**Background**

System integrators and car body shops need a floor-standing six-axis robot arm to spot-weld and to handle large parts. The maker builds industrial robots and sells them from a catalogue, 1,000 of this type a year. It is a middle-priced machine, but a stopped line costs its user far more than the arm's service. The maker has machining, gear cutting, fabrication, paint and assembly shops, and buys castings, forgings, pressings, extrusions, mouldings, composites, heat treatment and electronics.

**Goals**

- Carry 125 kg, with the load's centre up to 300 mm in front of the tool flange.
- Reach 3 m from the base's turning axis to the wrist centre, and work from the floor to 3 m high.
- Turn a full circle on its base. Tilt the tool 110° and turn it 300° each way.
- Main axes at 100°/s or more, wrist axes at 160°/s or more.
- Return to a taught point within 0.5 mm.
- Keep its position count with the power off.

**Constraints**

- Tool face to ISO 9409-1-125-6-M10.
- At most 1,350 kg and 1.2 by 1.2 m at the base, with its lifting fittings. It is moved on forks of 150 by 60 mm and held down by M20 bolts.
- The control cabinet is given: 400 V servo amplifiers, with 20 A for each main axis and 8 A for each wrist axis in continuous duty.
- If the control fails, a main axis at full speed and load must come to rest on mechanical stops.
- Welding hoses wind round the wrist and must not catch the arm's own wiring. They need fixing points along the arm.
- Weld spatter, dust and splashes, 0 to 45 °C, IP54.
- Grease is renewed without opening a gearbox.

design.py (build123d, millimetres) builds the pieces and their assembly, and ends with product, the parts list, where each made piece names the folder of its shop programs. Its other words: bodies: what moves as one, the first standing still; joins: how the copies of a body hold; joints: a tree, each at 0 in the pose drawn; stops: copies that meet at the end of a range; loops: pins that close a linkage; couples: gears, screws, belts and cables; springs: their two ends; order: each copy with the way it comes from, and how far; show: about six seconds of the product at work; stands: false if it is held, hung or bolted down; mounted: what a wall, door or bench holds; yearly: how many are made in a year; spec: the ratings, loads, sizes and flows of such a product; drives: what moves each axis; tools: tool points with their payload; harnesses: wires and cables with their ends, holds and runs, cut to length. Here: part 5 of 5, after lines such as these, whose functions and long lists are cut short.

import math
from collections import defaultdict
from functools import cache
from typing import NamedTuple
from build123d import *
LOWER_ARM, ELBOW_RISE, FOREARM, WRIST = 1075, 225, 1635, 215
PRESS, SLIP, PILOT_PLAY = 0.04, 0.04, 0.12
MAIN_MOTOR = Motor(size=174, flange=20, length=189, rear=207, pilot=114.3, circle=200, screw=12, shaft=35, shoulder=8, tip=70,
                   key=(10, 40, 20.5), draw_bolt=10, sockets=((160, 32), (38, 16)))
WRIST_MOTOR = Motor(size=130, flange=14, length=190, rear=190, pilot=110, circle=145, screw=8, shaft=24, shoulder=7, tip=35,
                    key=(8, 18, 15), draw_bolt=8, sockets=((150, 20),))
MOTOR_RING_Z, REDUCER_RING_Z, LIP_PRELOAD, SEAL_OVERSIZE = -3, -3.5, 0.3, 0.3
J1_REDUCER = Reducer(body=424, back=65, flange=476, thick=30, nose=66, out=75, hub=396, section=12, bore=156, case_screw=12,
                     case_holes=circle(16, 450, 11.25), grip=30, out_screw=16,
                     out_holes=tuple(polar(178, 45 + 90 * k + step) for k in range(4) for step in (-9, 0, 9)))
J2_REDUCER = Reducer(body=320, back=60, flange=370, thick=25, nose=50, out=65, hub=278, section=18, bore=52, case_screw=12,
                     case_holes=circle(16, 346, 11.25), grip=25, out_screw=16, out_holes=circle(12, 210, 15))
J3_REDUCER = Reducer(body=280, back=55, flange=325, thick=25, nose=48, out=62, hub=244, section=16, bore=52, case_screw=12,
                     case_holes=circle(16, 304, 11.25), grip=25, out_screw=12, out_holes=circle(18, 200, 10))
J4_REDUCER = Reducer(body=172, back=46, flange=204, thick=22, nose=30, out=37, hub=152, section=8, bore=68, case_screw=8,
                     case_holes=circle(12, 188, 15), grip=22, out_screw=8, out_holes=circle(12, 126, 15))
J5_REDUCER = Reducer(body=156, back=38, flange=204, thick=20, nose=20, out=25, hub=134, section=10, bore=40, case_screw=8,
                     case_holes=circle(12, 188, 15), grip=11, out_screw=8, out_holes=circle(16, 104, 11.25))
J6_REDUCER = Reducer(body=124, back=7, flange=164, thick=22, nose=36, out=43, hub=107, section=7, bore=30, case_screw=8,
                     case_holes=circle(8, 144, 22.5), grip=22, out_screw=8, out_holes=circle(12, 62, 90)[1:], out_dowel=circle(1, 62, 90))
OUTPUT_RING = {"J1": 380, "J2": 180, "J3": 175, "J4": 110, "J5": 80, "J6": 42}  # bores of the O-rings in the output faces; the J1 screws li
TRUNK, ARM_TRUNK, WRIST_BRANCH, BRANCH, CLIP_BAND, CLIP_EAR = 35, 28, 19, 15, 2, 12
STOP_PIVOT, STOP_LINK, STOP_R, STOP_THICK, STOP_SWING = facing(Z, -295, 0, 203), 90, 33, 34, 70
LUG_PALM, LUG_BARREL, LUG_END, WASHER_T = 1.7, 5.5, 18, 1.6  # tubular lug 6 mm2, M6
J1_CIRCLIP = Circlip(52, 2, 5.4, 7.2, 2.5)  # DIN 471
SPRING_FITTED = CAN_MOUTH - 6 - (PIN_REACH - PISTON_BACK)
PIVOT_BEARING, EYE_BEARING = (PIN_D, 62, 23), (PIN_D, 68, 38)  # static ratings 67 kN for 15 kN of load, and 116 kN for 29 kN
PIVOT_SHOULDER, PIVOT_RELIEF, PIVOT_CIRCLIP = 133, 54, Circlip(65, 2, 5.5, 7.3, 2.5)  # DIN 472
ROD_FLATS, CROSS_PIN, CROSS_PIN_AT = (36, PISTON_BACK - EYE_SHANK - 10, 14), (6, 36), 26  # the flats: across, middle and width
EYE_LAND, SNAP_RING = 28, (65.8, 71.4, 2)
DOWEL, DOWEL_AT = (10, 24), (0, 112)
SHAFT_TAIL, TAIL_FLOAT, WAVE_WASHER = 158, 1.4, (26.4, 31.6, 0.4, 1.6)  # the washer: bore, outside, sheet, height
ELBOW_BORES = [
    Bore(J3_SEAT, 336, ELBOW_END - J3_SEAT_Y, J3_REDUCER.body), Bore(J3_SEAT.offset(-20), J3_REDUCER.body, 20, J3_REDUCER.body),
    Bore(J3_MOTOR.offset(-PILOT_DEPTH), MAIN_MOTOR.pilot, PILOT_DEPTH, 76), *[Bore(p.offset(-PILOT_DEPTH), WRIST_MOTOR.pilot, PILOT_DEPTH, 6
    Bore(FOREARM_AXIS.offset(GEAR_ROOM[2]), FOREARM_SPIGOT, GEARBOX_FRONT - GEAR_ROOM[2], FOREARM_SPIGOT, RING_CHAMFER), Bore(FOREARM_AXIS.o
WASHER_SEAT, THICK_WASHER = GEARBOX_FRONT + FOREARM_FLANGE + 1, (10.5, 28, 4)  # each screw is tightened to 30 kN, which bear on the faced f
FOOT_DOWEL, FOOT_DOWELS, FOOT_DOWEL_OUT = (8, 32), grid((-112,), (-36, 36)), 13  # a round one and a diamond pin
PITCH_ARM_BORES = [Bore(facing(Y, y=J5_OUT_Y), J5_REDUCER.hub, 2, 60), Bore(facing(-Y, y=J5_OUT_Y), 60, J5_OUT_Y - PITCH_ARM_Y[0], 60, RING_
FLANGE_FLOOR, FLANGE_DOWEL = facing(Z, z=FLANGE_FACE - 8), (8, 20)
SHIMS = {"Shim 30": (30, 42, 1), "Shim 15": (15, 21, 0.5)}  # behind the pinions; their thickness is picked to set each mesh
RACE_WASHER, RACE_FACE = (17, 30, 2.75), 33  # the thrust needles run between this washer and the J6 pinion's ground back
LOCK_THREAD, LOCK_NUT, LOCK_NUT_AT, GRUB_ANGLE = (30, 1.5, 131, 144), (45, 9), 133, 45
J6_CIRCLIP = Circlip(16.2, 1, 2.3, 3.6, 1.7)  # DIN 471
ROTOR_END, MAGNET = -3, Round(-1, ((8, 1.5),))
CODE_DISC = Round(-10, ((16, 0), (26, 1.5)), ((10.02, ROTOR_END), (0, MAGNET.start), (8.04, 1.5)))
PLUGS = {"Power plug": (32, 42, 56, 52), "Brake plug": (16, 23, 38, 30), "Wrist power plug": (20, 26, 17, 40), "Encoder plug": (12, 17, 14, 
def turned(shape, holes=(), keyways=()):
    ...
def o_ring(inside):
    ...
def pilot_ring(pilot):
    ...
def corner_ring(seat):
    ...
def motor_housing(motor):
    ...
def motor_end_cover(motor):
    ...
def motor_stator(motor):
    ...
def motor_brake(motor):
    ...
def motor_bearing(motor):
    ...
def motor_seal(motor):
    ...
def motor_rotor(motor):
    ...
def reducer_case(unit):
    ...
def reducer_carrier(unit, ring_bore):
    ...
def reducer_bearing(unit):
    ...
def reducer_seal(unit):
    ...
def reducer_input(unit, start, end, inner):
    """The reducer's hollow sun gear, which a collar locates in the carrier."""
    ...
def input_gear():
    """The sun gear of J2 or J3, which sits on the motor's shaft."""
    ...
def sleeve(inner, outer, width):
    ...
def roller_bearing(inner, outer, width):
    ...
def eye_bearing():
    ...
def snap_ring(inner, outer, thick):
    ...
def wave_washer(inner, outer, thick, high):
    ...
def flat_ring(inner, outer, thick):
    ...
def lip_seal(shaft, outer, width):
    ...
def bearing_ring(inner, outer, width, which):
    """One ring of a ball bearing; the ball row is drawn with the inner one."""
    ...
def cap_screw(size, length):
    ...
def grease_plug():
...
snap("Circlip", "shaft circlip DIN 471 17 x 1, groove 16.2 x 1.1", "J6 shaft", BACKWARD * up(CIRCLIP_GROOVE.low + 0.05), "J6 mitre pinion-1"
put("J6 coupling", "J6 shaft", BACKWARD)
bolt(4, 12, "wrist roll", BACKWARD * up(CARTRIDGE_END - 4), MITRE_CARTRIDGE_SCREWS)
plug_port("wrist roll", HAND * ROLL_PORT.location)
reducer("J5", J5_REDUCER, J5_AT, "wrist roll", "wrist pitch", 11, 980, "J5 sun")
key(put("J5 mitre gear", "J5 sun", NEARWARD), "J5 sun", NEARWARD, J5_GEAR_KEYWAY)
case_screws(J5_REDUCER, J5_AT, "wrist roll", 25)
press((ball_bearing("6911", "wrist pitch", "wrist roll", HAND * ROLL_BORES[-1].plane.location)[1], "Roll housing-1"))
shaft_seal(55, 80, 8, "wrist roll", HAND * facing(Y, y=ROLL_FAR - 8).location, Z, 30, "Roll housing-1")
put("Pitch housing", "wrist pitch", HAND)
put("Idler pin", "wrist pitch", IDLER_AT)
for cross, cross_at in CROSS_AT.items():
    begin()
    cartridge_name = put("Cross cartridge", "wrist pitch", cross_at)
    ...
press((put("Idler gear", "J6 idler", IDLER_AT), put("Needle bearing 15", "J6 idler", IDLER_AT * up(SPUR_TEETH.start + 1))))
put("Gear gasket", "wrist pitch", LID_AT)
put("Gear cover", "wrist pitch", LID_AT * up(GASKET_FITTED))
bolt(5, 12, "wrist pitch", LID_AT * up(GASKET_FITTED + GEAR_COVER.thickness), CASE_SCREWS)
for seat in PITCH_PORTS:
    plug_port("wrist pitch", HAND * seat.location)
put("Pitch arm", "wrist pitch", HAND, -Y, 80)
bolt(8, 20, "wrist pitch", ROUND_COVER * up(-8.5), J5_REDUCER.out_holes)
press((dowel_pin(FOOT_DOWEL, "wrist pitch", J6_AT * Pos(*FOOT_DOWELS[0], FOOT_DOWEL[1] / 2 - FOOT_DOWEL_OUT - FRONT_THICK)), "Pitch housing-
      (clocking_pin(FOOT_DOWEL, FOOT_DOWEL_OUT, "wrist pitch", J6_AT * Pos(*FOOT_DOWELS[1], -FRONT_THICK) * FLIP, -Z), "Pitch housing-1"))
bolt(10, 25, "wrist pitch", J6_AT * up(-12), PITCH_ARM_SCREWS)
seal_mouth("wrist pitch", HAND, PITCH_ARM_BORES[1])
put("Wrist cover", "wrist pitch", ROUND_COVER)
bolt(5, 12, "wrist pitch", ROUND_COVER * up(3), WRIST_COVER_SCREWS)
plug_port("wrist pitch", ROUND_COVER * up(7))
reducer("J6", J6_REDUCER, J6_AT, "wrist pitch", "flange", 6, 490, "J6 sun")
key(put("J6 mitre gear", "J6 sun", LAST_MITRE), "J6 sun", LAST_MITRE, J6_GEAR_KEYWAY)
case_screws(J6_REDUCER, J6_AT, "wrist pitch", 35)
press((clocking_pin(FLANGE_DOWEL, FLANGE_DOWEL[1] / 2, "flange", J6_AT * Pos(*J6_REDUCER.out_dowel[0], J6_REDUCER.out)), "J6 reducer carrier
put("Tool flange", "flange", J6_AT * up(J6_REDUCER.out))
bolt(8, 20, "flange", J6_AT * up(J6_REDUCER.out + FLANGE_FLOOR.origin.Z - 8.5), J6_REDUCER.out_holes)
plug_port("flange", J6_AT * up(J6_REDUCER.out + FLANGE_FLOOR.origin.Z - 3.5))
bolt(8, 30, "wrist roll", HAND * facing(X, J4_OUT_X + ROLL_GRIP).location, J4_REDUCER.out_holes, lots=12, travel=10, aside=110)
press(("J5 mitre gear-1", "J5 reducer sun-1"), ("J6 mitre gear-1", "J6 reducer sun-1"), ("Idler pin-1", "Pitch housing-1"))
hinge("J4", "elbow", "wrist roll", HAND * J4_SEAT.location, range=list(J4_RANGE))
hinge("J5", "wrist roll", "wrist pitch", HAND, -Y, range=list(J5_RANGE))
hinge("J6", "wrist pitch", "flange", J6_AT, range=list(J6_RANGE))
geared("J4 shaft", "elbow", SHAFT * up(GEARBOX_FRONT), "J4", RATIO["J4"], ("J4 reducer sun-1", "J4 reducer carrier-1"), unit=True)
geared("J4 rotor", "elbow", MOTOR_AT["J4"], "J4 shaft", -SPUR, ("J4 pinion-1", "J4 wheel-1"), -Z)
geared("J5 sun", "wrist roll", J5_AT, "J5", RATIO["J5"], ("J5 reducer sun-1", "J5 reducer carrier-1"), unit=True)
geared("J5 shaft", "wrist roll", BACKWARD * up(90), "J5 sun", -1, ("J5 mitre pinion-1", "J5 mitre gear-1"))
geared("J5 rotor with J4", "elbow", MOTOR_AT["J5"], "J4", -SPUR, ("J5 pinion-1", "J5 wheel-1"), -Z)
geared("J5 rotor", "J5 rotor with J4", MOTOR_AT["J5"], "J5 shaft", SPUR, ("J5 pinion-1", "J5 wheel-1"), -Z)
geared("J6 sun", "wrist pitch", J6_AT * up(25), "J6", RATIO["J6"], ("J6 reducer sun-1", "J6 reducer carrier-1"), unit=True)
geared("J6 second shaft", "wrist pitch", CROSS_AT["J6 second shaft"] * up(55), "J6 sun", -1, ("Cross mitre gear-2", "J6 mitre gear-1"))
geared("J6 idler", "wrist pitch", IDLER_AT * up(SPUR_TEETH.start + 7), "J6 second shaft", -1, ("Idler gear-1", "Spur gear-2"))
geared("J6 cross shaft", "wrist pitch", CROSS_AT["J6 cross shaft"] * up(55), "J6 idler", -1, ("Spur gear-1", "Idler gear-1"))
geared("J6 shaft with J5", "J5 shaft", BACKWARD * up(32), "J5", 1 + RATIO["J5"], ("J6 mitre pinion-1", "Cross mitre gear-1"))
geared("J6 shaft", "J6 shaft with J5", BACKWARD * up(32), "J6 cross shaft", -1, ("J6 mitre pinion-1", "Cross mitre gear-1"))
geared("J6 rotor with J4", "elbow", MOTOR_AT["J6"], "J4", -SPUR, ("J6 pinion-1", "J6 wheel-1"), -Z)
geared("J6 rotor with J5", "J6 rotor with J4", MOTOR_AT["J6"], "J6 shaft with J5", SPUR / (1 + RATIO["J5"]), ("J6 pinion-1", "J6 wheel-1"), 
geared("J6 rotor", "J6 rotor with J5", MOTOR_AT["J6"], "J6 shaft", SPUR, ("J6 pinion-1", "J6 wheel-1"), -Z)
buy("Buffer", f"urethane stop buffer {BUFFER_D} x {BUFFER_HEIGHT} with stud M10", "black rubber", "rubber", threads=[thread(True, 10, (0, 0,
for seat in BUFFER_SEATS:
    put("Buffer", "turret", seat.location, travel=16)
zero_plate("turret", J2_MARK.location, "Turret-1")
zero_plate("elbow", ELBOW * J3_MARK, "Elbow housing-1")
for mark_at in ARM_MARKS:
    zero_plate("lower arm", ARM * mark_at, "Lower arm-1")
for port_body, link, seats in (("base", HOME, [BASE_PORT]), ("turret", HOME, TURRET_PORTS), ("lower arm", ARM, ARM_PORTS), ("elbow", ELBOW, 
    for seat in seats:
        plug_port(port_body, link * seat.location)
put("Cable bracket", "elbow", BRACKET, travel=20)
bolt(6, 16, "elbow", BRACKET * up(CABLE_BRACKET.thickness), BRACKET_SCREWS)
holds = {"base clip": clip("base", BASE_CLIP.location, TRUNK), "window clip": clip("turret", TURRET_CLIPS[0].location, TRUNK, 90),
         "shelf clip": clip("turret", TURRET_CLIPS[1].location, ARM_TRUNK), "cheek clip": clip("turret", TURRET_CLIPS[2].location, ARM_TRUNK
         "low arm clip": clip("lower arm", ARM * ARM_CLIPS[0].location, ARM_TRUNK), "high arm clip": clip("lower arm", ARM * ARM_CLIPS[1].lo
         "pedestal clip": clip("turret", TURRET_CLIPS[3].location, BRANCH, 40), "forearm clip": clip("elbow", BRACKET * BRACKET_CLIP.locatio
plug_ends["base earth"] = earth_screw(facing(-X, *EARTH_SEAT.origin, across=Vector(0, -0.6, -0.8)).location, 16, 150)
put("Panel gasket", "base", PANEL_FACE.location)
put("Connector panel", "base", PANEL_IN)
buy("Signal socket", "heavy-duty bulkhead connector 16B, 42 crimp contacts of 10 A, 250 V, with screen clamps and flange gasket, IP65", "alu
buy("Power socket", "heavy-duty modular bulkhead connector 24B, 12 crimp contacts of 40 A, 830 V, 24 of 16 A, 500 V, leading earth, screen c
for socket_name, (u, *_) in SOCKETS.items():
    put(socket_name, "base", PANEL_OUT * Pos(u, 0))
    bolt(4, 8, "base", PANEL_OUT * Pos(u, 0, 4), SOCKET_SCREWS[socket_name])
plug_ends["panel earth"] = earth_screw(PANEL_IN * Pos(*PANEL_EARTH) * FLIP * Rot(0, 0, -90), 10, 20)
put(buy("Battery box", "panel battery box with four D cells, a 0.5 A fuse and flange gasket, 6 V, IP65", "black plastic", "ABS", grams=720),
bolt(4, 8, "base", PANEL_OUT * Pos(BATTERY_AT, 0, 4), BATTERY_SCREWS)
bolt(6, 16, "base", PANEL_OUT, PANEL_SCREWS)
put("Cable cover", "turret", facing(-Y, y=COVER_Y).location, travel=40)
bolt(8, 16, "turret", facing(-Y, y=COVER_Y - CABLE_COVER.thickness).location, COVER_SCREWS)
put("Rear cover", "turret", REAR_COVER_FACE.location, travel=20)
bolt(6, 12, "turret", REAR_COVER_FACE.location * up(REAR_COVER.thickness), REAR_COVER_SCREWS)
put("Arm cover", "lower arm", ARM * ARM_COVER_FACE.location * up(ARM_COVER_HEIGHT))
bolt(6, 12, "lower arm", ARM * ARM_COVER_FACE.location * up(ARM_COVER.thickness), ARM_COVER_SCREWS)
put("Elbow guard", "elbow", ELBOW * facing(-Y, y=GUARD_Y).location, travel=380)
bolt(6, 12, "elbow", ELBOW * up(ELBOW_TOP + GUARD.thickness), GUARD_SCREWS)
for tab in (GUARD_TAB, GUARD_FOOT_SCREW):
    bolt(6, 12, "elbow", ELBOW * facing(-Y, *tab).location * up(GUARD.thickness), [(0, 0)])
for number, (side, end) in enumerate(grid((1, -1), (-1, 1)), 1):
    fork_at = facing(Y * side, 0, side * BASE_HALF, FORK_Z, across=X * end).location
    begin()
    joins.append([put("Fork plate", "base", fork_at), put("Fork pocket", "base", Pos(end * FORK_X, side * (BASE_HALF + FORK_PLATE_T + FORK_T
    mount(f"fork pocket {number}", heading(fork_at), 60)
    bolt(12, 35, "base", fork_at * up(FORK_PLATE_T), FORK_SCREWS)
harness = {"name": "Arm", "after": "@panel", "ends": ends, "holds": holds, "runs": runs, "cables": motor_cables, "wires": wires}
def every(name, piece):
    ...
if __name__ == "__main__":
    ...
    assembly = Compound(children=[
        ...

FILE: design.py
        *every("J1 reducer case", reducer_case(J1_REDUCER)),  # J1 reducer case
        *every("J1 reducer carrier", reducer_carrier(J1_REDUCER, OUTPUT_RING["J1"])),  # J1 reducer carrier
        *every("J1 reducer bearing", reducer_bearing(J1_REDUCER)),  # J1 reducer bearing
        *every("J1 reducer seal", reducer_seal(J1_REDUCER)),  # J1 reducer seal
        *every("J1 reducer O-ring", pilot_ring(J1_REDUCER.body)),  # J1 reducer O-ring
        *every("J1 output O-ring", o_ring(OUTPUT_RING["J1"])),  # J1 output O-ring
        *every("J1 reducer sun", reducer_input(J1_REDUCER, -65, 77, ((93, 77),))),  # J1 reducer sun
        *every("Bearing 6820 inner", bearing_ring(*BEARINGS["6820"], "inner")),  # Bearing 6820 inner
        *every("Bearing 6820 outer", bearing_ring(*BEARINGS["6820"], "outer")),  # Bearing 6820 outer
        *every("Bearing 6011 inner", bearing_ring(*BEARINGS["6011"], "inner")),  # Bearing 6011 inner
        *every("Bearing 6011 outer", bearing_ring(*BEARINGS["6011"], "outer")),  # Bearing 6011 outer
        *every("Circlip 55", shaft_circlip(J1_CIRCLIP)),  # Circlip 55
        *every("Shaft seal 90", lip_seal(90, 115 + SEAL_OVERSIZE, 12)),  # Shaft seal 90
        *every("Main motor housing", motor_housing(MAIN_MOTOR)),  # Main motor housing
        *every("Main motor stator", motor_stator(MAIN_MOTOR)),  # Main motor stator
        *every("Main motor brake", motor_brake(MAIN_MOTOR)),  # Main motor brake
        *every("Main motor rotor", motor_rotor(MAIN_MOTOR)),  # Main motor rotor
        *every("Main motor bearing", motor_bearing(MAIN_MOTOR)),  # Main motor bearing
        *every("Main motor seal", motor_seal(MAIN_MOTOR)),  # Main motor seal
        *every("Main motor O-ring", pilot_ring(MAIN_MOTOR.pilot)),  # Main motor O-ring
        *every("Main motor end cover", motor_end_cover(MAIN_MOTOR)),  # Main motor end cover
        *every("Code disc", turned(CODE_DISC)),  # Code disc
        *every("Encoder magnet", turned(MAGNET)),  # Encoder magnet
        *every("Encoder socket", encoder_socket()),  # Encoder socket
        *every("Power plug", elbow_plug(*PLUGS["Power plug"])),  # Power plug
        *every("Brake plug", elbow_plug(*PLUGS["Brake plug"])),  # Brake plug
        *every("Encoder plug", elbow_plug(*PLUGS["Encoder plug"])),  # Encoder plug
        *every("J2 reducer case", reducer_case(J2_REDUCER)),  # J2 reducer case
        *every("J2 reducer carrier", reducer_carrier(J2_REDUCER, OUTPUT_RING["J2"])),  # J2 reducer carrier
        *every("J2 reducer bearing", reducer_bearing(J2_REDUCER)),  # J2 reducer bearing
        *every("J2 reducer seal", reducer_seal(J2_REDUCER)),  # J2 reducer seal
        *every("J2 reducer O-ring", pilot_ring(J2_REDUCER.body)),  # J2 reducer O-ring
        *every("J2 output O-ring", o_ring(OUTPUT_RING["J2"])),  # J2 output O-ring
        *every("J2 reducer sun", input_gear()),  # J2 reducer sun
        *every("Pivot bearing", roller_bearing(*PIVOT_BEARING)),  # Pivot bearing
        *every("Circlip 62", bore_circlip(PIVOT_CIRCLIP)),  # Circlip 62
        *every("Eye bearing", eye_bearing()),  # Eye bearing
        *every("Snap ring 68", snap_ring(*SNAP_RING)),  # Snap ring 68
        *every("Cross pin", spring_pin(*CROSS_PIN)),  # Cross pin
        *every("Grease nipple", grease_nipple()),  # Grease nipple
        *every("Piston nut", thin_nut(30, 46, 15)),  # Piston nut
        *every("Rod bush", sleeve(40.08, 46 + 2 * PRESS, 30)),  # Rod bush
        *every("J3 reducer case", reducer_case(J3_REDUCER)),  # J3 reducer case
        *every("J3 reducer carrier", reducer_carrier(J3_REDUCER, OUTPUT_RING["J3"])),  # J3 reducer carrier
        *every("J3 reducer bearing", reducer_bearing(J3_REDUCER)),  # J3 reducer bearing
        *every("J3 reducer seal", reducer_seal(J3_REDUCER)),  # J3 reducer seal
        *every("J3 reducer O-ring", pilot_ring(J3_REDUCER.body)),  # J3 reducer O-ring
        *every("J3 output O-ring", o_ring(OUTPUT_RING["J3"])),  # J3 output O-ring
        *every("J3 reducer sun", input_gear()),  # J3 reducer sun
        *every("Dowel 10x24", dowel(*DOWEL)),  # Dowel 10x24
        *every("Dowel 8x32", dowel(*FOOT_DOWEL)),  # Dowel 8x32
        *every("Diamond pin 8x32", diamond_pin(*FOOT_DOWEL, FOOT_DOWEL_OUT)),  # Diamond pin 8x32
        *every("Diamond pin 8x20", diamond_pin(*FLANGE_DOWEL, FLANGE_DOWEL[1] / 2)),  # Diamond pin 8x20
        *every("Thick washer", flat_ring(*THICK_WASHER)),  # Thick washer
        *every("Wave washer", wave_washer(*WAVE_WASHER)),  # Wave washer
        *every("Shim 30", flat_ring(*SHIMS["Shim 30"])),  # Shim 30
        *every("Shim 15", flat_ring(*SHIMS["Shim 15"])),  # Shim 15
        *every("O-ring 169", corner_ring(ELBOW_BORES[6].d)),  # O-ring 169
        *every("Bearing 6911 inner", bearing_ring(*BEARINGS["6911"], "inner")),  # Bearing 6911 inner
        *every("Bearing 6911 outer", bearing_ring(*BEARINGS["6911"], "outer")),  # Bearing 6911 outer
        *every("Key", parallel_key()),  # Key
        *every("Bearing 6708 inner", bearing_ring(*BEARINGS["6708"], "inner")),  # Bearing 6708 inner
        *every("Bearing 6708 outer", bearing_ring(*BEARINGS["6708"], "outer")),  # Bearing 6708 outer
        *every("Bearing 6804 inner", bearing_ring(*BEARINGS["6804"], "inner")),  # Bearing 6804 inner
        *every("Bearing 6804 outer", bearing_ring(*BEARINGS["6804"], "outer")),  # Bearing 6804 outer
        *every("Shaft seal 60", lip_seal(60, 80 + SEAL_OVERSIZE, 8)),  # Shaft seal 60
        *every("Shaft seal 55", lip_seal(55, 80 + SEAL_OVERSIZE, 8)),  # Shaft seal 55
        *every("Shaft seal 40", lip_seal(40, 47 + SEAL_OVERSIZE, 4)),  # Shaft seal 40
        *every("Shaft seal 17", lip_seal(17, 23 + SEAL_OVERSIZE, 3)),  # Shaft seal 17
        *every("J4 reducer case", reducer_case(J4_REDUCER)),  # J4 reducer case
        *every("J4 reducer carrier", reducer_carrier(J4_REDUCER, OUTPUT_RING["J4"])),  # J4 reducer carrier
        *every("J4 reducer bearing", reducer_bearing(J4_REDUCER)),  # J4 reducer bearing
        *every("J4 reducer seal", reducer_seal(J4_REDUCER)),  # J4 reducer seal
        *every("J4 reducer O-ring", pilot_ring(J4_REDUCER.body)),  # J4 reducer O-ring
        *every("J4 output O-ring", o_ring(OUTPUT_RING["J4"])),  # J4 output O-ring
        *every("J4 reducer sun", reducer_input(J4_REDUCER, -77, 30, ((51.5, -49), (46, 30)))),  # J4 reducer sun
        *every("Wrist motor housing", motor_housing(WRIST_MOTOR)),  # Wrist motor housing
        *every("Wrist motor stator", motor_stator(WRIST_MOTOR)),  # Wrist motor stator
        *every("Wrist motor brake", motor_brake(WRIST_MOTOR)),  # Wrist motor brake
        *every("Wrist motor rotor", motor_rotor(WRIST_MOTOR)),  # Wrist motor rotor

        *every("Wrist motor bearing", motor_bearing(WRIST_MOTOR)),  # Wrist motor bearing
        *every("Wrist motor seal", motor_seal(WRIST_MOTOR)),  # Wrist motor seal
        *every("Wrist motor O-ring", pilot_ring(WRIST_MOTOR.pilot)),  # Wrist motor O-ring
        *every("Wrist power plug", elbow_plug(*PLUGS["Wrist power plug"])),  # Wrist power plug
        *every("Bearing 6006 inner", bearing_ring(*BEARINGS["6006"], "inner")),  # Bearing 6006 inner
        *every("Bearing 6006 outer", bearing_ring(*BEARINGS["6006"], "outer")),  # Bearing 6006 outer
        *every("Lock nut", lock_nut(*LOCK_NUT)),  # Lock nut
        *every("Needle bearing 17", sleeve(17.02, 23 + PRESS, 12)),  # Needle bearing 17
        *every("Thrust washer", sleeve(17.04, 30, 1.96)),  # Thrust washer
        *every("Race washer", flat_ring(*RACE_WASHER)),  # Race washer
        *every("Circlip", shaft_circlip(J6_CIRCLIP)),  # Circlip
        *every("J5 reducer case", reducer_case(J5_REDUCER)),  # J5 reducer case
        *every("J5 reducer carrier", reducer_carrier(J5_REDUCER, OUTPUT_RING["J5"])),  # J5 reducer carrier
        *every("J5 reducer bearing", reducer_bearing(J5_REDUCER)),  # J5 reducer bearing
        *every("J5 reducer seal", reducer_seal(J5_REDUCER)),  # J5 reducer seal
        *every("J5 reducer O-ring", pilot_ring(J5_REDUCER.body)),  # J5 reducer O-ring
        *every("J5 output O-ring", o_ring(OUTPUT_RING["J5"])),  # J5 output O-ring
        *every("J5 reducer sun", reducer_input(J5_REDUCER, -40, 15, ((24, -9), (0, 15)))),  # J5 reducer sun
        *every("O-ring 52", pilot_ring(55)),  # O-ring 52
        *every("Bearing 6002 inner", bearing_ring(*BEARINGS["6002"], "inner")),  # Bearing 6002 inner
        *every("Bearing 6002 outer", bearing_ring(*BEARINGS["6002"], "outer")),  # Bearing 6002 outer
        *every("Needle bearing 15", sleeve(15.02, 21.03, 16)),  # Needle bearing 15
        *every("Grease plug", grease_plug()),  # Grease plug
        *every("O-ring 59", corner_ring(PITCH_ARM_BORES[1].d)),  # O-ring 59
        *every("J6 reducer case", reducer_case(J6_REDUCER)),  # J6 reducer case
        *every("J6 reducer carrier", reducer_carrier(J6_REDUCER, OUTPUT_RING["J6"])),  # J6 reducer carrier
        *every("J6 reducer bearing", reducer_bearing(J6_REDUCER)),  # J6 reducer bearing
        *every("J6 reducer seal", reducer_seal(J6_REDUCER)),  # J6 reducer seal
        *every("J6 reducer O-ring", pilot_ring(J6_REDUCER.body)),  # J6 reducer O-ring
        *every("J6 output O-ring", o_ring(OUTPUT_RING["J6"])),  # J6 output O-ring
        *every("J6 reducer sun", reducer_input(J6_REDUCER, -7, 34, ((15, 21), (0, 34)))),  # J6 reducer sun
        *every("Buffer", buffer()),  # Buffer
        *every("Cable clip 35", cable_clip(TRUNK)),  # Cable clip 35
        *every("Cable clip 28", cable_clip(ARM_TRUNK)),  # Cable clip 28
        *every("Cable clip 19", cable_clip(WRIST_BRANCH)),  # Cable clip 19
        *every("Cable clip 15", cable_clip(BRANCH)),  # Cable clip 15
        *every("Earth lug", cable_lug()),  # Earth lug
        *every("Washer M6", sleeve(6.4, 12, WASHER_T)),  # Washer M6
        *every("Lock washer M6", lock_washer()),  # Lock washer M6
        *every("Signal socket", panel_socket("Signal socket")),  # Signal socket
        *every("Power socket", panel_socket("Power socket")),  # Power socket
        *every("Battery box", battery_box()),  # Battery box
        *every("Screw M3x8", cap_screw(3, 8)),  # Screw M3x8
        *every("Screw M3x10", cap_screw(3, 10)),  # Screw M3x10
        *every("Screw M4x8", cap_screw(4, 8)),  # Screw M4x8
        *every("Screw M4x12", cap_screw(4, 12)),  # Screw M4x12
        *every("Screw M5x12", cap_screw(5, 12)),  # Screw M5x12
        *every("Screw M5x20", cap_screw(5, 20)),  # Screw M5x20
        *every("Screw M6x10", cap_screw(6, 10)),  # Screw M6x10
        *every("Screw M6x12", cap_screw(6, 12)),  # Screw M6x12
        *every("Screw M6x16", cap_screw(6, 16)),  # Screw M6x16
        *every("Screw M8x16", cap_screw(8, 16)),  # Screw M8x16
        *every("Screw M8x20", cap_screw(8, 20)),  # Screw M8x20
        *every("Screw M8x25", cap_screw(8, 25)),  # Screw M8x25
        *every("Screw M8x30", cap_screw(8, 30)),  # Screw M8x30
        *every("Screw M8x35", cap_screw(8, 35)),  # Screw M8x35
        *every("Screw M8x55", cap_screw(8, 55)),  # Screw M8x55
        *every("Screw M8x60", cap_screw(8, 60)),  # Screw M8x60
        *every("Screw M8x80", cap_screw(8, 80)),  # Screw M8x80
        *every("Screw M10x12", cap_screw(10, 12)),  # Screw M10x12
        *every("Screw M10x25", cap_screw(10, 25)),  # Screw M10x25
        *every("Screw M10x30", cap_screw(10, 30)),  # Screw M10x30
        *every("Screw M10x40", cap_screw(10, 40)),  # Screw M10x40
        *every("Screw M10x60", cap_screw(10, 60)),  # Screw M10x60
        *every("Screw M10x130", cap_screw(10, 130)),  # Screw M10x130
        *every("Screw M12x35", cap_screw(12, 35)),  # Screw M12x35
        *every("Screw M12x40", cap_screw(12, 40)),  # Screw M12x40
        *every("Screw M12x45", cap_screw(12, 45)),  # Screw M12x45
        *every("Screw M12x50", cap_screw(12, 50)),  # Screw M12x50
        *every("Screw M16x55", cap_screw(16, 55)),  # Screw M16x55
        *every("Screw M16x90", cap_screw(16, 90)),  # Screw M16x90
        *every("Screw M16x110", cap_screw(16, 110)),  # Screw M16x110
    ])

# Rated and peak torque, and speed. Rated is within both the reducer's rating and what motor and gearing give at 76 % efficiency.
DRIVES = {"J1": (3100, 7800, 130), "J2": (4700, 11700, 115), "J3": (4000, 10000, 125), "J4": (940, 2400, 180), "J5": (940, 2400, 180), "J6": (490, 1200, 260)}
TURNS_WITH = {"J5": "J4", "J6": "J5"}  # the J6 motor turns with J4 as well
product = {
    "name": "Six-axis industrial robot arm, 125 kg, long reach",
    "yearly": 1000,
    "pieces": pieces, "bodies": dict(bodies), "joins": joins, "joints": joints, "couples": couples, "order": order,
    "loops": [{"between": ["balancer rod", "lower arm"], "at": point(EYE_AT), "axis": [0, 1, 0]}],
    "springs": [{"copy": f"{name}-1", "from": ["balancer rod", point(ROD_AT, 0, 0, size.seat)], "to": ["balancer", point(ROD_AT, 0, 0, SPRING_FITTED)]} for name, size in SPRINGS.items()],
    "stops": [{"joint": "swing stop", "at": s * STOP_SWING, "between": ["Swing stop-1", "Base-1"]} for s in (-1, 1)],
    "drives": [{"joint": j, "by": motor_parts[j], "rated": rated, "peak": peak, "speed": speed, "brake": True, **({"with": TURNS_WITH[j]} if j in TURNS_WITH else {})}
               for j, (rated, peak, speed) in DRIVES.items()],
    "tools": [{"on": "Tool flange-1", "at": point(HAND, WRIST, 0, 0), "payload_kg": 125}],
    "harnesses": [harness],
    "show": [{"move": {"J2": 45, "J3": 65, "J5": -40}, "seconds": 1.2},
             {"move": {"J1": -35, "J2": 85, "J3": 75, "J5": -63, "J6": 90}, "seconds": 1.2},
             {"move": {"J1": 10, "J2": 50, "J3": 85, "J5": -100, "J6": 0}, "seconds": 1.1},
             {"move": {"J1": 70, "J2": 72, "J3": 88, "J4": 90, "J5": 60, "J6": -180}, "seconds": 1.4},
             {"move": {"J1": 0, "J2": 0, "J3": 0, "J4": 0, "J5": 0, "J6": 0}, "seconds": 1.5}],
    "stands": False, "mounted": ["Base-1"],
    "spec": {"grams": 1190000 + 32000, "ip": 54, "mates": [["Tool flange-1", "PCD 125"]]},  # the arm, and an estimate for its fork pockets
}
